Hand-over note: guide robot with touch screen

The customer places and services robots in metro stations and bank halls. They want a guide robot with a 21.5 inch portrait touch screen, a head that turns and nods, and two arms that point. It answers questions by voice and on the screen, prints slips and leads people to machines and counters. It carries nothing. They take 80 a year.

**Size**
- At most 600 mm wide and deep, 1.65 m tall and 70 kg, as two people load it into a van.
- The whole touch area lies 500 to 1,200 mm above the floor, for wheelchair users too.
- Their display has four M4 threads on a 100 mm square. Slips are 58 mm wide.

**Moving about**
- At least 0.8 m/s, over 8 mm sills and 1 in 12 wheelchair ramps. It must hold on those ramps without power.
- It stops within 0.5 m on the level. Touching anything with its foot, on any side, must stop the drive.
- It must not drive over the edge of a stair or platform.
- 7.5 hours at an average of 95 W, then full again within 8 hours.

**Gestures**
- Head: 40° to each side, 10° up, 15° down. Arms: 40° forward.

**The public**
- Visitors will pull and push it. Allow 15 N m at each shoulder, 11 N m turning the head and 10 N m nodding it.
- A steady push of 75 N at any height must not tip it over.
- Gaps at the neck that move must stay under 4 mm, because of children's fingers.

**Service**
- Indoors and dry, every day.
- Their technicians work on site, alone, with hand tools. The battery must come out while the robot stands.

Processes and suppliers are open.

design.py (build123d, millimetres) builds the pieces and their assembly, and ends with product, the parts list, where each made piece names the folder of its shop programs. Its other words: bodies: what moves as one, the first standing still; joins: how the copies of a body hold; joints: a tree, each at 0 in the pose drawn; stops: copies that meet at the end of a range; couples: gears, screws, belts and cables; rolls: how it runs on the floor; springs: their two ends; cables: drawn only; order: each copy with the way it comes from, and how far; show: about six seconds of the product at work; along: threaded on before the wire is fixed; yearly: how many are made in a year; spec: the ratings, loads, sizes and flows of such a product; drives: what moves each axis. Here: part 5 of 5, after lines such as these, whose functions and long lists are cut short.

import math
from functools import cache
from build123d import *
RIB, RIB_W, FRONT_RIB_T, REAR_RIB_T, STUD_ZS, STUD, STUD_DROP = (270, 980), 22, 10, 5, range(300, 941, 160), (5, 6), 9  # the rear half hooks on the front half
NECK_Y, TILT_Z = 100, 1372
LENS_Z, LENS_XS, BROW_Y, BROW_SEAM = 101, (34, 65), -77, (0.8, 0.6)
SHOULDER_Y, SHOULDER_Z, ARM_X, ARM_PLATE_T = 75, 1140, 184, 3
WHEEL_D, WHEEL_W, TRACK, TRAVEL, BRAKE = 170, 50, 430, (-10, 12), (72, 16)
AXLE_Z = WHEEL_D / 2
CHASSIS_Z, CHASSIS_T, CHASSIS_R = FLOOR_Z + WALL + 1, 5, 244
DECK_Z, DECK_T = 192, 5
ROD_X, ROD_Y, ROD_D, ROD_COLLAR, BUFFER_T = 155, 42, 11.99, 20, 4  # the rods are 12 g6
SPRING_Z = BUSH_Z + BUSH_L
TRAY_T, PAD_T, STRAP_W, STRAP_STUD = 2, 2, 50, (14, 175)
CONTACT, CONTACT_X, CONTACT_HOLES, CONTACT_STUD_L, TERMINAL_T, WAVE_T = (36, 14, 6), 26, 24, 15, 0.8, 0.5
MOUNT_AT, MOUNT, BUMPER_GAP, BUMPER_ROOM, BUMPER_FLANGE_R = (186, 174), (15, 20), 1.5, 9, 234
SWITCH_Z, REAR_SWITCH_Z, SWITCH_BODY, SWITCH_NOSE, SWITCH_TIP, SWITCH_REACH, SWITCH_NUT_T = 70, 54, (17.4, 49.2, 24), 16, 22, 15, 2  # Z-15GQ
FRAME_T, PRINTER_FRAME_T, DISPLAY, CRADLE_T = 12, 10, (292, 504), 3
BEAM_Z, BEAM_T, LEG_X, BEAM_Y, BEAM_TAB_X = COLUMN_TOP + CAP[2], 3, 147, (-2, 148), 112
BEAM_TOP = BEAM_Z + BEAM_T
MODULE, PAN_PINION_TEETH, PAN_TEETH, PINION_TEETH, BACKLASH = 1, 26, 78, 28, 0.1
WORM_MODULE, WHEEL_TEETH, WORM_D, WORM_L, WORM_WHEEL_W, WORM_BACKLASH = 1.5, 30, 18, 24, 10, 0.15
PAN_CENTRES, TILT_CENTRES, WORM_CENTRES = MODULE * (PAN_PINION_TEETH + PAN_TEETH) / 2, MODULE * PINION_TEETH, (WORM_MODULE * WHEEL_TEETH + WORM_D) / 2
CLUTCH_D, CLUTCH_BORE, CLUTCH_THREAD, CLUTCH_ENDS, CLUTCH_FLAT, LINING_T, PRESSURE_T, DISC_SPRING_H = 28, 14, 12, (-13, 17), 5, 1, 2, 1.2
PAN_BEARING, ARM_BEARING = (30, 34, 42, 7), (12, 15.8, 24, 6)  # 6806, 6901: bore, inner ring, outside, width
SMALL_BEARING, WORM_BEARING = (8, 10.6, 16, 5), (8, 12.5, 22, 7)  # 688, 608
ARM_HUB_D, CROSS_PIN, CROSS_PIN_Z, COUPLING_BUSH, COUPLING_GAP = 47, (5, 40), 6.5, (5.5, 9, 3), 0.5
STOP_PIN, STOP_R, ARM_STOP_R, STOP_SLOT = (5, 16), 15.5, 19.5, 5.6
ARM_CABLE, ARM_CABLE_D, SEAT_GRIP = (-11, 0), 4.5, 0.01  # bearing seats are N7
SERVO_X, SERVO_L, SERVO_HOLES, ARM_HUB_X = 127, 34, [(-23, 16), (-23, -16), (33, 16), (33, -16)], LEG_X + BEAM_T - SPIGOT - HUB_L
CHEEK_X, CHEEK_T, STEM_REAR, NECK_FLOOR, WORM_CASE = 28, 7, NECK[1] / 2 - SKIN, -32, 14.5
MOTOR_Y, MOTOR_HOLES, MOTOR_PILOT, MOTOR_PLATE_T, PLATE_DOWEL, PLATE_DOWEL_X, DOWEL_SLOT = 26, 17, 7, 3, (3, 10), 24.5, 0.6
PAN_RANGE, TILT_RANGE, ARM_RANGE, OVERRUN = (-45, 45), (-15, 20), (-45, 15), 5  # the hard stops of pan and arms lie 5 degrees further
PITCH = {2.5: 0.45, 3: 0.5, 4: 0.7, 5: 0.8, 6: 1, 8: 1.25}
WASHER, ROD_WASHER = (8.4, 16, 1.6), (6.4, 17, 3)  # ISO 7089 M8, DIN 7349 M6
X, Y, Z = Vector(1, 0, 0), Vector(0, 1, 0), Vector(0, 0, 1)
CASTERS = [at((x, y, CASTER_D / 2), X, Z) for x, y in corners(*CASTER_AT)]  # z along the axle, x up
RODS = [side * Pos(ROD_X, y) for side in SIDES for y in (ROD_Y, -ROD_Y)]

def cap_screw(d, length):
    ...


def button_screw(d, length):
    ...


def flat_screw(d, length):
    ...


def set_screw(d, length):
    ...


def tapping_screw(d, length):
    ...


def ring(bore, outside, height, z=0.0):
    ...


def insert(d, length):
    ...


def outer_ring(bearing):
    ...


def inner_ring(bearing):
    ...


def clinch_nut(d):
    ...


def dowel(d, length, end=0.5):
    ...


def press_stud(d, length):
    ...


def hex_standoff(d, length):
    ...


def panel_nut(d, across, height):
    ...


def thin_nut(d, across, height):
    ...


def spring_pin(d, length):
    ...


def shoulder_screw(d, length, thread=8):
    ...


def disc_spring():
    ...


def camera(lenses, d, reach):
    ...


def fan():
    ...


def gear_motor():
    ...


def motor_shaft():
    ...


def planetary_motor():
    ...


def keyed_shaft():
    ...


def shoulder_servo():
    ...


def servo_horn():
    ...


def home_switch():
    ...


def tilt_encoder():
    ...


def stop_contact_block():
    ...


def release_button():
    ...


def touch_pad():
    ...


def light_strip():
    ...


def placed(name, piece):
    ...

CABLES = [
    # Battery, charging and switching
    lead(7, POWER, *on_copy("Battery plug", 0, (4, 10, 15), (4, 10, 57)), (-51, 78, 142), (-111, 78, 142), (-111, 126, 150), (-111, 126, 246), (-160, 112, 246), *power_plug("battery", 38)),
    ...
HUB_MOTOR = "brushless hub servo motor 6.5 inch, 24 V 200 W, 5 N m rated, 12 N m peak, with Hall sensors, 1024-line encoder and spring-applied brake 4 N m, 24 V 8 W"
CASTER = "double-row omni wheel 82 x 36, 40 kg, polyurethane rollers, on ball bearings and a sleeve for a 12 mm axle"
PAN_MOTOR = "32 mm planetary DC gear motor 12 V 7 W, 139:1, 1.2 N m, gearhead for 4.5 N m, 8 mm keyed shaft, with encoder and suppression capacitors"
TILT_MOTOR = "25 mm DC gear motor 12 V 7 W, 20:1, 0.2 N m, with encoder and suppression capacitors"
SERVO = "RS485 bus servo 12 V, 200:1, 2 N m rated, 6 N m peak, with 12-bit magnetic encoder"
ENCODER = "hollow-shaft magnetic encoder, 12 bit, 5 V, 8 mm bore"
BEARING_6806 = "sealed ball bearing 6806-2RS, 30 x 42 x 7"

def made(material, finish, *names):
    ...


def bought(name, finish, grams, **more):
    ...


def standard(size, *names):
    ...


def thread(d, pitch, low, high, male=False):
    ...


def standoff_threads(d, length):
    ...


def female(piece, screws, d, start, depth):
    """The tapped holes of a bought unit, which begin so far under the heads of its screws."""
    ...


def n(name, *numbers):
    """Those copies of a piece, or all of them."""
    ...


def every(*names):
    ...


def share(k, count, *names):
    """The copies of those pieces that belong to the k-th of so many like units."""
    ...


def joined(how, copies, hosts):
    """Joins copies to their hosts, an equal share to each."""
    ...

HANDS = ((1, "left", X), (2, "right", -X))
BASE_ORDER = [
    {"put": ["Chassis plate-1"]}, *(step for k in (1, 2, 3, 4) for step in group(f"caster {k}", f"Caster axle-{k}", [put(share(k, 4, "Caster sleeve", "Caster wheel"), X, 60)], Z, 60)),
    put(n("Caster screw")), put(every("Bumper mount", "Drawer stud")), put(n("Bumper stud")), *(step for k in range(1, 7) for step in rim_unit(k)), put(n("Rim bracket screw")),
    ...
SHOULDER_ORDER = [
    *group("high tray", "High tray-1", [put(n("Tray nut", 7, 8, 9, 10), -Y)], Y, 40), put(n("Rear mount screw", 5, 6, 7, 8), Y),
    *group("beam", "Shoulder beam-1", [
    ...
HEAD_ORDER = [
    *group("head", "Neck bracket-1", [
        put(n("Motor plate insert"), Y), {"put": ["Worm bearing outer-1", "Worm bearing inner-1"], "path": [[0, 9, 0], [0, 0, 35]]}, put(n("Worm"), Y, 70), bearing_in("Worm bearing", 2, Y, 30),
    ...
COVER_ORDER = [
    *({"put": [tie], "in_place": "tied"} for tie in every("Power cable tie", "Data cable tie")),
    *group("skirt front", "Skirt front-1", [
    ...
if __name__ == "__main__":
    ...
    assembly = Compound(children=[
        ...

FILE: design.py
        *placed("Stop button nut", panel_nut(22, 27, 5)),  # Stop button nut
        *placed("Stop contact block", stop_contact_block()),  # Stop contact block
        *placed("Release button", release_button()),  # Release button
        *placed("Release button nut", panel_nut(12, 15, 3)),  # Release button nut
        *placed("Fan", fan()),  # Fan
        *placed("Shoulder servo", shoulder_servo()),  # Shoulder servo
        *placed("Servo horn", servo_horn()),  # Servo horn
        *placed("Coupling bush", ring(COUPLING_BUSH[0] - 0.1, COUPLING_BUSH[1] + 0.1, COUPLING_BUSH[2])),  # Coupling bush
        *placed("Cross pin", spring_pin(*CROSS_PIN)),  # Cross pin
        *placed("Cable bush", ring(2.5, ARM_CABLE_D + 0.1, ARM_PLATE_T)),  # Cable bush
        *placed("Touch pad", touch_pad()),  # Touch pad
        *placed("Arm light strip", light_strip()),  # Arm light strip
        *placed("Pan motor", planetary_motor()),  # Pan motor
        *placed("Pan motor shaft", keyed_shaft()),  # Pan motor shaft
        *placed("Tilt motor", gear_motor()),  # Tilt motor
        *placed("Tilt motor shaft", motor_shaft()),  # Tilt motor shaft
        *placed("Friction disc", ring(CLUTCH_BORE + 0.2, CLUTCH_D, LINING_T)),  # Friction disc
        *placed("Disc spring", disc_spring()),  # Disc spring
        *placed("Clutch nut", thin_nut(CLUTCH_THREAD, 18, 6)),  # Clutch nut
        *placed("Pan bearing outer", outer_ring(PAN_BEARING)),  # Pan bearing outer
        *placed("Pan bearing inner", inner_ring(PAN_BEARING)),  # Pan bearing inner
        *placed("Home switch", home_switch()),  # Home switch
        *placed("Tilt encoder", tilt_encoder()),  # Tilt encoder
        *placed("Encoder rotor", ring(7.97, 14.1, 6, 0.5)),  # Encoder rotor
        *placed("Binocular camera", camera([x - sum(LENS_XS) / 2 for x in LENS_XS], 10.4, 13.5)),  # Binocular camera
        *placed("Face camera", camera([0], 12, 12.5)),  # Face camera
        *placed("Board standoff", hex_standoff(3, 10)),  # Board standoff
        *placed("Servo standoff", hex_standoff(3, LEG_X - SERVO_X)),  # Servo standoff
        *placed("Shell standoff", hex_standoff(4, 55)),  # Shell standoff
        *placed("Shoulder bearing outer", outer_ring(ARM_BEARING)),  # Shoulder bearing outer
        *placed("Shoulder bearing inner", inner_ring(ARM_BEARING)),  # Shoulder bearing inner
        *placed("Tilt bearing outer", outer_ring(SMALL_BEARING)),  # Tilt bearing outer
        *placed("Tilt bearing inner", inner_ring(SMALL_BEARING)),  # Tilt bearing inner
        *placed("Worm bearing outer", outer_ring(WORM_BEARING)),  # Worm bearing outer
        *placed("Worm bearing inner", inner_ring(WORM_BEARING)),  # Worm bearing inner
        *placed("Home magnet", dowel(6, 3, 0.15)),  # Home magnet
        *placed("Pan stop pin", dowel(*STOP_PIN)),  # Pan stop pin
        *placed("Hub stop pin", dowel(*STOP_PIN)),  # Hub stop pin
        *placed("Motor plate dowel", dowel(*PLATE_DOWEL, 0.3)),  # Motor plate dowel
        *placed("Seam stud", shoulder_screw(*STUD)),  # Seam stud
        *placed("Rod washer", ring(*ROD_WASHER)),  # Rod washer
        *placed("Column washer", ring(*WASHER)),  # Column washer
        *placed("Clinch nut M5", clinch_nut(5)),  # Clinch nut M5
        *placed("Cradle nut", clinch_nut(4)),  # Cradle nut
        *placed("Shell nut", clinch_nut(4)),  # Shell nut
        *placed("Head frame nut", clinch_nut(3)),  # Head frame nut
        *placed("Port panel nut", clinch_nut(4)),  # Port panel nut
        *placed("Splice insert", insert(3, 4)),  # Splice insert
        *placed("Terminal washer", ring(4.3, 9, WAVE_T)),  # Terminal washer
        *placed("Strap nut", thin_nut(4, 7, 3.2)),  # Strap nut
        *placed("Tray nut", clinch_nut(3)),  # Tray nut
        *placed("Frame insert", insert(4, 8)),  # Frame insert
        *placed("Hatch insert", insert(3, 3)),  # Hatch insert
        *placed("Lug insert", insert(3, 4)),  # Lug insert
        *placed("Hood insert", insert(3, 6)),  # Hood insert
        *placed("Visor insert", insert(3, 6)),  # Visor insert
        *placed("Ear insert", insert(3, 6)),  # Ear insert
        *placed("Motor plate insert", insert(3, 6)),  # Motor plate insert
        *placed("Arm insert", insert(4, 5)),  # Arm insert
        *placed("Caster screw", cap_screw(5, 14)),  # Caster screw
        *placed("Guide bush screw", cap_screw(4, 10)),  # Guide bush screw
        *placed("Rim bracket screw", button_screw(4, 8)),  # Rim bracket screw
        *placed("Cliff sensor screw", cap_screw(3, 6)),  # Cliff sensor screw
        *placed("Cable clip screw", button_screw(4, 6)),  # Cable clip screw
        *placed("Axle clamp screw", cap_screw(5, 16)),  # Axle clamp screw
        *placed("Chassis screw", button_screw(6, 16)),  # Chassis screw
        *placed("Deck screw", button_screw(6, 16)),  # Deck screw
        *placed("Strap stud", press_stud(4, 10)),  # Strap stud
        *placed("Battery tray screw", button_screw(5, 12)),  # Battery tray screw
        *placed("Bumper screw", button_screw(3, 8)),  # Bumper screw
        *placed("Port panel screw", button_screw(4, 10)),  # Port panel screw
        *placed("Contact screw", cap_screw(3, 10)),  # Contact screw
        *placed("Terminal screw", cap_screw(4, 8)),  # Terminal screw
        *placed("Port plug screw", button_screw(3, 8)),  # Port plug screw
        *placed("Sensor bracket screw", button_screw(4, 6)),  # Sensor bracket screw
        *placed("Sensor hub screw", button_screw(4, 6)),  # Sensor hub screw
        *placed("Range sensor screw", cap_screw(3, 6)),  # Range sensor screw
        *placed("Lidar screw", cap_screw(3, 10)),  # Lidar screw
        *placed("Lidar mount screw", cap_screw(4, 8)),  # Lidar mount screw
        *placed("Column screw", cap_screw(8, 16)),  # Column screw
        *placed("Deck unit screw", button_screw(4, 8)),  # Deck unit screw
        *placed("Board screw", cap_screw(3, 6)),  # Board screw
        *placed("Skirt floor screw", button_screw(4, 12)),  # Skirt floor screw
        *placed("Printer frame screw", button_screw(4, 10)),  # Printer frame screw
        *placed("Printer clamp screw", cap_screw(3, 10)),  # Printer clamp screw
        *placed("Hood screw", cap_screw(3, 20)),  # Hood screw
        *placed("Front mount screw", cap_screw(5, 10)),  # Front mount screw
        *placed("Rear mount screw", button_screw(4, 6)),  # Rear mount screw
        *placed("Low tray screw", cap_screw(3, 6)),  # Low tray screw
        *placed("Computer screw", cap_screw(3, 6)),  # Computer screw
        *placed("Rear skirt screw", button_screw(4, 8)),  # Rear skirt screw
        *placed("Hatch screw", button_screw(3, 6)),  # Hatch screw
        *placed("Cradle screw", button_screw(4, 10)),  # Cradle screw
        *placed("Display screw", button_screw(4, 10)),  # Display screw
        *placed("Cradle arm screw", button_screw(4, 8)),  # Cradle arm screw
        *placed("Screen back screw", button_screw(4, 8)),  # Screen back screw
        *placed("Back stay screw", button_screw(4, 8)),  # Back stay screw
        *placed("Torso back screw", button_screw(4, 8)),  # Torso back screw
        *placed("Flank screw", button_screw(3, 8)),  # Flank screw
        *placed("Speaker screw", tapping_screw(2.9, 9.5)),  # Speaker screw
        *placed("Microphone screw", tapping_screw(2.9, 9.5)),  # Microphone screw
        *placed("Beam screw", cap_screw(5, 8)),  # Beam screw
        *placed("Fan screw", cap_screw(3, 14)),  # Fan screw
        *placed("Pan housing screw", cap_screw(3, 8)),  # Pan housing screw
        *placed("Pan gear screw", flat_screw(4, 12)),  # Pan gear screw
        *placed("Home switch screw", cap_screw(3, 10)),  # Home switch screw
        *placed("Motor screw", button_screw(3, 6)),  # Motor screw
        *placed("Pan motor screw", button_screw(3, 8)),  # Pan motor screw
        *placed("Motor plate screw", button_screw(3, 8)),  # Motor plate screw
        *placed("Encoder screw", flat_screw(3, 12)),  # Encoder screw
        *placed("Neck screw", button_screw(4, 16)),  # Neck screw
        *placed("Visor screw", cap_screw(3, 8)),  # Visor screw
        *placed("Head back screw", cap_screw(3, 10)),  # Head back screw
        *placed("Ear screw", button_screw(3, 16)),  # Ear screw
        *placed("Eye board screw", tapping_screw(2.2, 6.5)),  # Eye board screw
        *placed("Camera screw", tapping_screw(2.2, 6.5)),  # Camera screw
        *placed("Servo screw", cap_screw(3, 40)),  # Servo screw
        *placed("Arm screw", flat_screw(4, 8)),  # Arm screw
        *placed("Horn screw", cap_screw(3, 5)),  # Horn screw
        *placed("Tilt hub screw", button_screw(3, 8)),  # Tilt hub screw
        *placed("Shoulder housing screw", cap_screw(3, 8)),  # Shoulder housing screw
        *placed("Pinion set screw", set_screw(3, 4)),  # Pinion set screw
        *placed("Hub set screw", set_screw(6, 16)),  # Hub set screw
        *placed("Wheel set screw", set_screw(5, 10)),  # Wheel set screw
    ])

product = {
    "name": "Guide robot with touch screen",
    "yearly": 80,
    "pieces": {
        **made("mild steel S235", "#2a2b2e paint", "Chassis plate", "Column foot", "Column tube", "Cross plate", "Column cap"),
        **made("mild steel S235", "zinc steel", "Rim bracket", "Axle clamp", "Shoulder beam", "Pressure plate"),
        **made("aluminium 6061-T6", "aluminium", "Wheel carrier", "Shoulder housing", "Shoulder hub", "Pan housing", "Pan sleeve", "Pan gear", "Tilt hub", "Lens ring"),
        **made("phosphor bronze", "bronze", "Worm wheel"),
        **made("bearing steel 100Cr6", "steel", "Guide rod"),
        **made("free-cutting steel 11SMnPb30", "zinc steel", "Deck post", "Drawer post", "Caster axle"),
        **made("mild steel S235", "#0b0b0d paint", "Battery tray"),
        **made("spring steel", "steel", "Wheel spring"),

        **made("rubber NBR", "black rubber", "Buffer washer"),
        **made("galvanised steel DX51D", "zinc steel", "Battery strap", "Sensor bracket", "Skirt stay", "Printer bracket", "Printer clamp", "Low tray", "High tray", "Left cradle arm", "Right cradle arm", "Back stay"),
        **made("foam", "black foam", "Battery pad"),
        **made("aluminium 5052-H32", "aluminium", "Deck plate", "Screen cradle", "Lidar mount", "Motor plate", "Left head frame", "Right head frame"),
        **made("resin", "#0b0b0d paint", "Visor", "Head back"),
        **made("phenolic laminate", "#0b0b0d plastic", "Port panel"),  # PF CP 204, UL 94 V-0
        **made("brass C260", "nickel", "Charging contact"),
        **made("ABS", "white paint", "Bumper ring", "Bumper back", "Base shell", "Skirt front", "Skirt rear", "Torso front", "Screen back", "Torso back"),
        **made("PC", "#0b0b0d plastic", "Sensor window"),
        **made("FR4", "green plastic", "Power board", "Body board"),
        **made("aluminium 5052-H32", "#0b0b0d paint", "Skirt floor"),
        **made("resin", "white paint", "Hatch", "Camera hood", "Collar pad", "Neck cover", "Ear cap"),
        **made("ABS", "white plastic", "Printer frame", "Bezel frame", "Front seam rib", "Rear seam rib", "Seam tab", "Seam lug", "Bumper lug", "Bumper splice"),
        **made("acrylic", "#08080a plastic", "Fascia"),
        **made("ABS", "#55585e plastic", "Badge"),
        **made("ABS", "#8d9094 paint", "Shoulder insert", "Rear shoulder insert"),
        **made("resin", "#8d9094 paint", "Collar", "Collar back"),
        **made("alloy steel 42CrMo4", "blackened steel", "Arm shaft", "Tilt pin"),
        **made("acrylic", "#b4d2ee plastic", "Arm light guide"),
        **made("PA12", "white paint", "Left arm", "Right arm", "Head cheeks"),
        **made("brass C360", "brass", "Pinion", "Pan pinion"),
        **made("PA12", "#303134 plastic", "Neck bracket"),
        **made("steel C45", "blackened steel", "Worm", "Clutch hub"),
        **made("acrylic", "#35c8f5 plastic", "Eye light"),
        **made("FR4", "black plastic", "Eye board"),
        "Hub motor stator": bought(HUB_MOTOR, "steel", 2200),
        "Hub motor rotor": bought(HUB_MOTOR, "#2a2b2e paint", 1100),
        "Tyre": bought(HUB_MOTOR, "black rubber", 400, material="rubber"),
        "Guide bush": bought("flanged linear ball bushing LMH12LUU, 12 x 21 x 57, sealed and greased", "steel", 82),
        "Caster sleeve": bought(CASTER, "steel", 50),
        "Caster wheel": bought(CASTER, "grey plastic", 230),
        "Battery": bought("LiFePO4 battery pack 25.6 V 30 Ah with BMS protection, thermistor and RS485", "#1d3f7a plastic", 8000),
        "Battery plug": bought("keyed latching battery plug, 2 poles of 40 A and 4 signal poles", "black plastic", 25),
        "Port plug": bought("keyed pluggable terminal block with header, 14 poles of 12 A", "green plastic", 30, threads=female("Port plug", "Port plug screw", 3, TRAY_T, 8)),
        "Contact stud": bought("brass hex standoff M4 x 15, male and female", "nickel", 5, material="brass", threads=standoff_threads(4, CONTACT_STUD_L)),
        "Ring terminal": bought("crimp ring terminal M4, 2.5 mm2, tinned copper", "steel", 1, material="copper"),
        "Lidar": bought("2D lidar scanner 360 degrees, 25 m, 5 V 2.5 W", "black plastic", 185, threads=female("Lidar", "Lidar screw", 3, 3, 9)),
        "Range sensor": bought("infrared time-of-flight range sensor 5 V 0.3 W", "black plastic", 15),
        "Ultrasonic sensor": bought("sealed ultrasonic range sensor 16 mm, 5 V 0.1 W, RS485", "#0b0b0d plastic", 8),
        "Dock receiver": bought("infrared docking beacon receiver 10 mm, 5 V", "#0b0b0d plastic", 3),
        "Cliff sensor": bought("narrow-beam infrared time-of-flight cliff sensor, 0.1 to 2 m, 250 Hz, 5 V 0.35 W", "black plastic", 6),
        "Bumper switch": bought("panel plunger limit switch Z-15GQ, 15 A, 3.4 N, 0.4 pretravel, 5.5 overtravel", "black plastic", 50, threads=[thread(12, 1, 0, SWITCH_NOSE, True)]),
        **dict.fromkeys(("Inner switch nut", "Outer switch nut"), bought("flat panel nut M12 x 1, 2 thick", "nickel", 1, threads=[thread(12, 1, 0, SWITCH_NUT_T)])),
        "Bumper mount": bought("rubber mount 15 x 20, 45 Shore A, M4 stud and M4 thread in steel end plates", "black rubber", 8, material="rubber",
                               threads=[thread(4, PITCH[4], -CHASSIS_T, 0, True), thread(4, PITCH[4], MOUNT[1] - 6, MOUNT[1])]),
        "Bumper stud": bought("shoulder screw 5 x 6, M4 x 5", "steel", 3, threads=[thread(4, PITCH[4], -5, 0, True)]),
        "Drawer stud": bought("shoulder screw 5 x 2.5, M4 x 5", "steel", 2.5, threads=[thread(4, PITCH[4], -5, 0, True)]),
        "Cable clip": bought("nylon P-clip 10 mm", "black plastic", 1, material="PA6"),
        "Sensor hub": bought("sensor hub 5 V 1 W, eleven inputs, CAN", "black plastic", 70),
        "Charging socket": bought("GX12 charging socket, 2 poles, 30 V 7 A", "nickel", 12, threads=[thread(12, 1, -12, 0, True)]),
        **dict.fromkeys(("Socket nut", "Release button nut"), bought("panel nut M12 x 1", "nickel", 2, threads=[thread(12, 1, 0, 3)])),
        "Deck grommet": bought("rubber grommet for a 36 mm hole", "black rubber", 5, material="rubber"),
        "Beam grommet": bought("oval rubber grommet for a 30 x 16 slot", "black rubber", 2, material="rubber"),
        "Power cable tie": bought("nylon cable tie 4.8 x 250", "black plastic", 1.5, material="PA6"),
        "Data cable tie": bought("nylon cable tie 4.8 x 250", "black plastic", 1.5, material="PA6"),
        "Wheel driver": bought("dual hub servo driver 24 V, 2 x 15 A, 30 A peak, CAN, with enable input and brake terminals", "#2a2b2e paint", 430),
        "Navigation computer": bought("fanless navigation computer 12 V 12 W, with CAN, RS485, analogue inputs and two relay outputs", "#2a2b2e paint", 380),
        "Inertial unit": bought("9-axis inertial unit 5 V 0.2 W, USB", "black plastic", 20),
        "Converter 12 V": bought("DC converter module 24 V to 12 V 25 A, with five fused outlets", "aluminium", 260),
        "Converter 5 V": bought("DC converter 24 V to 5 V 5 A", "aluminium", 90),
        "Main computer": bought("interaction computer 12 V 25 W with heat sink and blower", "#2a2b2e paint", 420),
        "Router": bought("4G and Wi-Fi router 12 V 4 W", "black plastic", 150),
        "Amplifier": bought("stereo audio amplifier module 12 V, 2 x 10 W", "black plastic", 45),
        "Voice board": bought("voice processing module 5 V 2 W, USB", "black plastic", 35),
        "Printer": bought("58 mm thermal panel printer with cutter, 12 V 2.5 A peak", "#9a9ca0 plastic", 320, threads=female("Printer", "Printer clamp screw", 3, 2, 10)),
        "Obstacle camera": bought("compact time-of-flight depth camera module 5 V 2 W, USB", "black plastic", 12),
        "Touch display": bought("21.5 inch open-frame capacitive touch display, 1920 x 1080, 12 V 22 W, VESA 100", "#2c4f8f plastic", 4300, material="glass", threads=female("Touch display", "Display screw", 4, CRADLE_T, 11)),
        "Speaker": bought("boxed speaker 4 ohm 10 W", "black plastic", 60),
        "Microphone array": bought("six-microphone linear array 5 V, with sealing boots", "black plastic", 25),
        "Chest camera": bought("12 mm barrel camera 5 V 1 W, USB", "black plastic", 12),
        "Stop button": bought("latching emergency stop button, 22 mm", "red plastic", 30, threads=[thread(22, 1, -14, 0, True)]),
        "Stop contact block": bought("clip-on contact block, 2 NC with positive opening, 24 V 3 A", "black plastic", 28),
        "Release button": bought("momentary push button 12 mm, 24 V 2 A", "black plastic", 6, threads=[thread(12, 1, -12, 0, True)]),
        "Stop button nut": bought("panel nut M22 x 1", "black plastic", 3, threads=[thread(22, 1, 0, 5)]),
        "Fan": bought("fan 40 x 40 x 10, 12 V 1 W", "black plastic", 14),
        "Shoulder servo": bought(SERVO, "black plastic", 135),
        "Servo horn": bought(SERVO, "aluminium", 15, threads=female("Servo horn", "Horn screw", 3, 0, 5.6)),
        "Coupling bush": bought("polyurethane coupling bush 5.5 x 9 x 3, 92 Shore A", "black rubber", 0.2, material="rubber"),
        "Cross pin": bought("slotted spring pin ISO 8752 5 x 40", "blackened steel", 4),
        "Friction disc": bought("friction lining 28 x 14.2 x 1", "#4a4036 plastic", 1),
        "Disc spring": bought("disc spring DIN 2093 B 25, 25 x 12.2 x 0.9, 700 N at 1.2 high", "blackened steel", 2.6),
        "Seam stud": bought("shoulder screw 5 x 6, M4", "steel", 3.5, threads=[thread(4, PITCH[4], -8, 0, True)]),
        "Rod washer": bought("heavy washer DIN 7349 M6, 6.4 x 17 x 3", "zinc steel", 4.6, material="steel"),
        "Cable bush": bought("silicone cable bush 2.5 x 4.6 x 3", "black rubber", 0.1, material="silicone"),
        "Touch pad": bought("capacitive touch pad 5 V", "#55585e plastic", 2),
        "Arm light strip": bought("blue LED strip 5 V 0.5 W, self-adhesive", "white plastic", 2),
        "Pan motor": bought(PAN_MOTOR, "steel", 260, threads=female("Pan motor", "Pan motor screw", 3, BEAM_T, 6)),
        "Pan motor shaft": bought(PAN_MOTOR, "steel", 10),
        "Tilt motor": bought(TILT_MOTOR, "steel", 92, threads=female("Tilt motor", "Motor screw", 3, MOTOR_PLATE_T, 6)),
        "Tilt motor shaft": bought(TILT_MOTOR, "steel", 3),
        "Pan bearing outer": bought(BEARING_6806, "steel", 15),
        "Pan bearing inner": bought(BEARING_6806, "steel", 11),
        "Home switch": bought("Hall-effect home switch 5 V", "black plastic", 9, threads=female("Home switch", "Home switch screw", 3, BEAM_T, 8)),
        "Tilt encoder": bought(ENCODER, "black plastic", 8, threads=female("Tilt encoder", "Encoder screw", 3, CHEEK_T, 7)),
        "Encoder rotor": bought(ENCODER, "black plastic", 2),
        "Binocular camera": bought("binocular face camera module, colour and infrared, 5 V 1.5 W, USB", "black plastic", 16),
        "Face camera": bought("wide-angle camera module 5 V 1 W, USB", "black plastic", 8),
        "Board standoff": bought("hex standoff M3 x 10, male and female", "brass", 2, threads=standoff_threads(3, 10)),
        "Servo standoff": bought("hex standoff M3 x 20, male and female", "brass", 4, threads=standoff_threads(3, 20)),
        "Shell standoff": bought("hex standoff M4 x 55, male and female", "zinc steel", 18, threads=standoff_threads(4, 55)),
        **standard("BEARING 6901", "Shoulder bearing outer", "Shoulder bearing inner"),
        **standard("BEARING 688", "Tilt bearing outer", "Tilt bearing inner"),
        **standard("BEARING 608", "Worm bearing outer", "Worm bearing inner"),
        **standard("MAGNET 6x3", "Home magnet"),
        **standard("ISO2338 5x16", "Pan stop pin", "Hub stop pin"),
        **standard("ISO7089 M8", "Column washer"),
        **standard("ISO2338 3x10", "Motor plate dowel"),
        **standard("ISO4035 M12x1", "Clutch nut"),
        **standard("CLINCH M5", "Clinch nut M5"),
        **standard("CLINCH M4", "Cradle nut", "Shell nut", "Port panel nut"),
        **standard("STUD M4x10", "Strap stud"),
        **standard("ISO4032 M4", "Strap nut"),
        **standard("DIN137 M4", "Terminal washer"),
        **standard("FOOT 20x16", "Display pad"),
        **standard("CLINCH M3", "Head frame nut", "Tray nut"),
        **standard("INSERT M4x8", "Frame insert"),
        **standard("INSERT M3x3", "Hatch insert"),
        **standard("INSERT M3x4", "Lug insert", "Splice insert"),
        **standard("INSERT M3x6", "Hood insert", "Visor insert", "Ear insert", "Motor plate insert"),
        **standard("INSERT M4x5", "Arm insert"),
        **standard("ISO4762 M5x14", "Caster screw"),
        **standard("ISO4762 M4x10", "Guide bush screw"),
        **standard("ISO7380 M5x12", "Battery tray screw"),
        **standard("ISO7380 M4x8", "Rim bracket screw", "Deck unit screw", "Rear skirt screw", "Cradle arm screw", "Screen back screw", "Back stay screw", "Torso back screw"),
        **standard("ISO4762 M5x16", "Axle clamp screw"),
        **standard("ISO7380 M6x16", "Chassis screw", "Deck screw"),
        **standard("ISO7380 M4x6", "Cable clip screw", "Sensor bracket screw", "Sensor hub screw", "Rear mount screw"),
        **standard("ISO7380 M4x10", "Port panel screw", "Printer frame screw", "Cradle screw", "Display screw"),
        **standard("ISO4762 M3x8", "Pan housing screw", "Visor screw", "Shoulder housing screw"),
        **standard("ISO4762 M3x40", "Servo screw"),
        **standard("ISO4762 M3x6", "Range sensor screw", "Cliff sensor screw", "Board screw", "Low tray screw", "Computer screw"),
        **standard("ISO4762 M3x10", "Contact screw", "Lidar screw", "Printer clamp screw", "Home switch screw", "Head back screw"),
        **standard("ISO4762 M4x8", "Lidar mount screw", "Terminal screw"),
        **standard("ISO4762 M8x16", "Column screw"),
        **standard("ISO7380 M4x12", "Skirt floor screw"),
        **standard("ISO4762 M3x20", "Hood screw"),
        **standard("ISO4762 M5x10", "Front mount screw"),
        **standard("ISO7380 M3x6", "Hatch screw", "Motor screw"),
        **standard("TAPPING 2.9x9.5", "Speaker screw", "Microphone screw"),
        **standard("ISO4762 M5x8", "Beam screw"),
        **standard("ISO4762 M3x14", "Fan screw"),
        **standard("ISO10642 M4x12", "Pan gear screw"),
        **standard("ISO7380 M3x8", "Bumper screw", "Port plug screw", "Flank screw", "Motor plate screw", "Pan motor screw", "Tilt hub screw"),
        **standard("ISO10642 M3x12", "Encoder screw"),
        **standard("ISO7380 M4x16", "Neck screw"),
        **standard("ISO7380 M3x16", "Ear screw"),
        **standard("TAPPING 2.2x6.5", "Eye board screw", "Camera screw"),
        **standard("ISO10642 M4x8", "Arm screw"),
        **standard("ISO4762 M3x5", "Horn screw"),
        **standard("ISO4026 M3x4", "Pinion set screw"),
        **standard("ISO4026 M6x16", "Hub set screw"),
        **standard("ISO4026 M5x10", "Wheel set screw"),
        **standard("SWITCH rocker", "Power switch"),
    },
    "bodies": {
        "base": ["Chassis plate-1"],
        **{f"{hand} carrier": share(k, 2, "Wheel carrier", "Guide bush", "Guide bush screw", "Axle clamp", "Axle clamp screw", "Hub motor stator") for k, hand, _ in HANDS},
        **{f"{hand} wheel": share(k, 2, "Hub motor rotor", "Tyre") for k, hand, _ in HANDS},
        **{f"caster wheel {k}": n("Caster wheel", k) for k in (1, 2, 3, 4)},
        **{f"{hand} arm": [f"{hand.title()} arm-1", f"Hub stop pin-{k}", f"Cross pin-{k}",
                           *share(k, 2, "Servo horn", "Horn screw", "Coupling bush", "Shoulder hub", "Shoulder bearing inner", "Arm shaft", "Arm screw", "Arm insert", "Arm light guide", "Arm light strip", "Touch pad", "Cable bush")]
           for k, hand, _ in HANDS},
        "pan pinion": ["Pan motor shaft-1", "Pan pinion-1", "Pinion set screw-1"],
        "neck": every("Pan sleeve", "Pan bearing inner", "Pan gear", "Pan gear screw", "Pan stop pin", "Home magnet", "Neck bracket", "Neck cover", "Neck screw", "Tilt bearing outer",
                      "Worm bearing outer", "Motor plate", "Motor plate screw", "Motor plate insert", "Motor plate dowel", "Tilt motor", "Motor screw", "Tilt encoder", "Encoder screw"),
        "tilt pinion": ["Tilt motor shaft-1", "Pinion-1", "Pinion set screw-2"],
        "worm": every("Worm", "Worm bearing inner") + ["Pinion-2", "Pinion set screw-3"],
        "head": every("Left head frame", "Right head frame", "Head frame nut", "Tilt pin", "Tilt bearing inner", "Encoder rotor", "Worm wheel", "Wheel set screw", "Tilt hub", "Tilt hub screw", "Visor", "Visor screw", "Visor insert",
                      "Head back", "Head back screw", "Head cheeks", "Ear cap", "Ear screw", "Ear insert", "Eye light", "Eye board", "Eye board screw", "Lens ring", "Binocular camera",
                      "Face camera", "Camera screw", "Clutch hub", "Friction disc", "Pressure plate", "Disc spring", "Clutch nut", "Hub set screw") + n("Hub stop pin", 3, 4),
    },
    # Every screw in metal is set with medium thread lock.
    "joins": [
        *joined("glue", n("Battery pad"), n("Battery strap")), ["Battery plug-1", "Battery-1", "snap"], *joined("glue", n("Display pad"), n("Screen cradle")),
        *joined("glue", n("Bumper lug"), 2 * every("Bumper back", "Bumper ring")), *joined("glue", n("Bumper splice"), n("Bumper ring")),
        *joined("press", n("Buffer washer"), 2 * n("Guide rod")), *joined("snap", n("Deck grommet"), n("Deck plate")), *joined("snap", n("Beam grommet"), n("Shoulder beam")),
        ["Power switch-1", "Battery tray-1", "snap"], *joined("tie", n("Data cable tie"), n("Column tube", 1)), *joined("tie", n("Power cable tie"), n("Column tube", 2)),
        *(join for tube in n("Column tube") for join in joined("weld", every("Column foot", "Column cap", "Cross plate"), [tube])),
        ["Sensor window-1", "Base shell-1", "glue"], ["Printer frame-1", "Skirt front-1", "glue"], ["Obstacle camera-1", "Camera hood-1", "glue"],
        *joined("glue", every("Bezel frame", "Badge", "Shoulder insert", "Chest camera", "Collar"), n("Torso front")), ["Fascia-1", "Bezel frame-1", "glue"], ["Collar pad-1", "Collar-1", "glue"],
        *joined("glue", every("Rear shoulder insert", "Collar back"), n("Torso back")),
        *joined("glue", n("Ultrasonic sensor"), n("Sensor window")), ["Dock receiver-1", "Port panel-1", "glue"], ["Stop contact block-1", "Stop button-1", "clamp"],
        *joined("glue", every("Front seam rib", "Rear seam rib"), every("Skirt front", "Skirt rear")), *joined("glue", n("Seam lug") + n("Seam tab"), every("Torso front", "Torso back")),
        *joined("press", n("Coupling bush"), n("Shoulder hub")), *joined("press", n("Coupling bush"), n("Horn screw")),
        *joined("press", n("Cross pin"), n("Shoulder hub")), *joined("press", n("Cross pin"), n("Arm shaft")), *joined("press", n("Motor plate dowel"), n("Motor plate")),
        *joined("press", n("Clinch nut M5"), 2 * n("Printer bracket") + 2 * every("Left cradle arm", "Right cradle arm")), *joined("press", n("Cradle nut"), n("Screen cradle")),
        *joined("press", n("Shell nut"), 2 * n("Skirt floor") + 2 * n("Skirt stay") + n("Back stay") + 2 * n("Shoulder beam")), *joined("press", n("Head frame nut"), every("Left head frame", "Right head frame")),
        *joined("press", every("Strap stud", "Port panel nut"), n("Battery tray")), *joined("press", n("Tray nut"), 3 * n("Low tray") + 2 * n("High tray") + n("Sensor bracket")),
        *(join for insert, host in (("Hood insert", "Camera hood"), ("Visor insert", "Visor"), ("Ear insert", "Head back")) for join in joined("glue", n(insert), n(host))),
        *joined("press", n("Frame insert"), 6 * n("Bezel frame") + 4 * n("Printer frame") + 5 * n("Front seam rib", 1) + 5 * n("Front seam rib", 2)), *joined("press", n("Arm insert"), every("Left arm", "Right arm")),
        *joined("press", n("Hatch insert"), n("Skirt rear")), *joined("press", n("Lug insert"), n("Seam lug")), *joined("press", n("Splice insert"), n("Bumper splice")),
        *joined("press", n("Motor plate insert"), n("Neck bracket")),
        # The outer rings are pressed in; the inner rings are a light push fit, js5, and come off by hand
        *(join for name, housing, shaft in (("Pan", "Pan housing", "Pan sleeve"), ("Shoulder", "Shoulder housing", "Arm shaft"), ("Tilt", "Neck bracket", "Tilt pin"), ("Worm", "Neck bracket", "Worm"))
          for join in joined("press", n(f"{name} bearing outer"), n(housing)) + joined("press", n(f"{name} bearing inner"), n(shaft))),
        *joined("press", n("Hub stop pin"), every("Shoulder hub", "Tilt hub")), *joined("glue", every("Pan stop pin", "Home magnet"), n("Pan gear")), ["Encoder rotor-1", "Tilt pin-1", "press"],
        *(join for name in ("Arm light guide", "Touch pad") for join in joined("glue", n(name), every("Left arm", "Right arm"))), *joined("glue", n("Arm light strip"), n("Arm light guide")),
        *joined("press", n("Cable bush"), n("Arm shaft")),
        *joined("glue", every("Eye light", "Lens ring"), n("Visor")),
        *joined("glue", n("Ear cap"), n("Head cheeks")),  # on double-sided tape, and prised off to reach the ear screws
    ],
    "joints": [
        *(joint for k, hand, out in HANDS for joint in (
            {"name": f"{hand} suspension", "type": "slide", "on": "base", "moves": f"{hand} carrier", "at": out * ROD_X + Z * AXLE_Z, "axis": Z, "range": TRAVEL},
            {"name": f"{hand} wheel", "type": "hinge", "on": f"{hand} carrier", "moves": f"{hand} wheel", "at": out * TRACK / 2 + Z * AXLE_Z, "axis": X},
            {"name": f"{hand} shoulder", "type": "hinge", "on": "base", "moves": f"{hand} arm", "at": out * LEG_X + Vector(0, SHOULDER_Y, SHOULDER_Z), "axis": X, "range": ARM_RANGE})),
        *({"name": f"caster roll {k}", "type": "hinge", "on": "base", "moves": f"caster wheel {k}", "at": caster.position, "axis": X} for k, caster in enumerate(CASTERS, 1)),
        {"name": "head pan", "type": "hinge", "on": "base", "moves": "neck", "at": (0, NECK_Y, BEAM_TOP), "axis": Z, "range": PAN_RANGE},
        {"name": "pan pinion", "type": "hinge", "on": "base", "moves": "pan pinion", "at": (PAN_CENTRES, NECK_Y, BEAM_TOP), "axis": Z},
        {"name": "head tilt", "type": "hinge", "on": "neck", "moves": "head", "at": (0, NECK_Y, TILT_Z), "axis": X, "range": TILT_RANGE},
        {"name": "worm", "type": "hinge", "on": "neck", "moves": "worm", "at": (0, NECK_Y, TILT_Z + WORM_CENTRES), "axis": Y},
        {"name": "tilt pinion", "type": "hinge", "on": "neck", "moves": "tilt pinion", "at": (0, NECK_Y + MOTOR_Y, TILT_Z + WORM_CENTRES + TILT_CENTRES), "axis": Y},
    ],
    "stops": [stop for k, hand, _ in HANDS for stop in (
        {"joint": f"{hand} suspension", "at": TRAVEL[0], "between": [f"Guide bush-{2 * k}", f"Buffer washer-{2 * k}"]},
        {"joint": f"{hand} suspension", "at": TRAVEL[1], "between": [f"Guide bush-{2 * k}", f"Buffer washer-{2 * k + 4}"]})],
    "couples": [
        {"follows": "pan pinion", "drive": "head pan", "ratio": -PAN_TEETH / PAN_PINION_TEETH, "between": ["Pan pinion-1", "Pan gear-1"]},
        {"follows": "worm", "drive": "head tilt", "ratio": WHEEL_TEETH, "between": ["Worm-1", "Worm wheel-1"]},
        {"follows": "tilt pinion", "drive": "worm", "ratio": -1, "between": ["Pinion-1", "Pinion-2"]},
    ],
    "springs": [{"copy": f"Wheel spring-{k}", "from": ["left carrier" if k < 3 else "right carrier", rod.position + Z * SPRING_Z], "to": ["base", rod.position + Z * DECK_Z]}
                for k, rod in enumerate(RODS, 1)],
    # Rails. Battery 25.6 V, 30 A fuse, main relay held by the rocker switch. The dock's contacts bring 8 A (3.7 A for the running robot, 7 hours to full) and the socket 4 A, each through diodes.
    #   The battery has a plug of its own, and the leads of the drawer's contacts, socket, switches and receiver share the port plug.
    #   The navigation computer reads the battery's charge, current and temperature on RS485, and from the power board the volts of dock, socket, stop circuit and drive rail.
    #   Drive rail 25.6 V, 16 A peak, through the drive relay: wheel driver, and from it each hub motor with its Hall sensors, encoder and brake on one lead. CAN to the navigation computer.
    #   Brake rail 25.6 V, 0.7 A, through the brake relay, or from the battery while the release button is held: then the robot can be pushed, switched on or off.
    #   12 V, 25 A converter behind a 15 A fuse, 21 A peak: navigation computer, main computer and through it the display, router and through it the amplifier with two speakers, printer, body board.
    #   5 V, 5 A converter behind a 3 A fuse: voice board with the microphones, and through the navigation computer the lidar, inertial unit, obstacle camera and sensor hub;
    #   on the hub the range sensor, two chains of three ultrasonic sensors, six cliff sensors and the dock receiver.
    #   Body board, motion rail 12 V, 10.6 A peak, 15 A fuse, 16 A relay: two shoulder servos (4.1 A each) on RS485, and the bridges (1.15 A each) of the pan and tilt motors.
    #   A suppressor behind that relay takes what the motors generate when a hand turns the head or an arm.
    #   Behind a 2 A fuse of their own: two fans, and 5 V, 1 A for the motors' encoders, the home switch, the tilt encoder, the eye board (four wires), and the light and touch pad
    #   of each arm (three wires). RS485 to the main computer, which also has the three cameras.
    #   The stop circuit runs through the closed contacts of the seven bumper switches and the stop button's first contact; any of them takes the wheel driver's enable and drops the drive
    #   and brake relays. The button's second contact drops the motion relay; the computers stay on. The wheels' springs then brake with 94 N: 0.21 m from 0.8 m/s on the level, and 1.8 times
    #   what a slope of 5 degrees asks. The worm holds the head. It runs 0.8 m/s only where lidar and ultrasonic sensors see a free metre, and halves every speed on ramps and near mapped edges; beside anything it creeps at 0.1 m/s, from which it
    #   stops within the bumper's stroke. It backs at 0.3 m/s at most, which takes 30 mm to stop.
    #   The navigation computer's first relay charges the driver through 22 ohm for half a second, and its second closes the drive relay, which the board allows only with the drive rail
    #   at 84% and no charger in the socket. The driver is enabled with that relay. With both outputs open the rail falls to nothing, so a welded contact shows on it.
    "cables": CABLES,
    "rolls": {"along": -Y, "wheels": [*([f"{hand} wheel", f"Tyre-{k}"] for k, hand, _ in HANDS), *([f"caster roll {k}", f"Caster wheel-{k}"] for k in (1, 2, 3, 4))]},
    "drives": [
        *({"joint": f"{hand} wheel", "by": [f"Hub motor stator-{k}", f"Hub motor rotor-{k}"], "rated": 5, "peak": 12, "speed": 540, "brake": True} for k, hand, _ in HANDS),
        *({"joint": f"{hand} shoulder", "by": [f"Shoulder servo-{k}", f"Servo horn-{k}"], "rated": 2, "peak": 6, "speed": 45} for k, hand, _ in HANDS),
        {"joint": "head pan", "by": ["Pan motor-1", "Pan motor shaft-1"], "rated": 1.5, "peak": 3, "speed": 60},
        {"joint": "head tilt", "by": ["Tilt motor-1", "Tilt motor shaft-1"], "rated": 2, "peak": 4, "speed": 40},
    ],
    "order": BASE_ORDER + SHOULDER_ORDER + HEAD_ORDER + COVER_ORDER,
    "show": [
        {"move": {"roll": 500}, "seconds": 1.5},
        {"move": {"head pan": 40, "head tilt": 15, "left shoulder": -45}, "seconds": 1.2},
        {"light": True, "seconds": 0.5},
        {"move": {"head pan": -40, "head tilt": -12, "left shoulder": 10, "right shoulder": -45}, "seconds": 1.6},
        {"move": {"head pan": 0, "head tilt": 0, "left shoulder": 0, "right shoulder": 0, "roll": 900}, "seconds": 1.5},
    ],
    "spec": {"size": [540, 540, 1500], "grams": 58000, "volts": 25.6, "watts": 95, "run_hours": 7.5,
             "loads": [{"joint": joint, "newton_metres": torque} for joint, torque in (("left shoulder", 15), ("right shoulder", 15), ("head pan", 11), ("head tilt", 10))]},  # a visitor's hand, 75 to 100 N
}
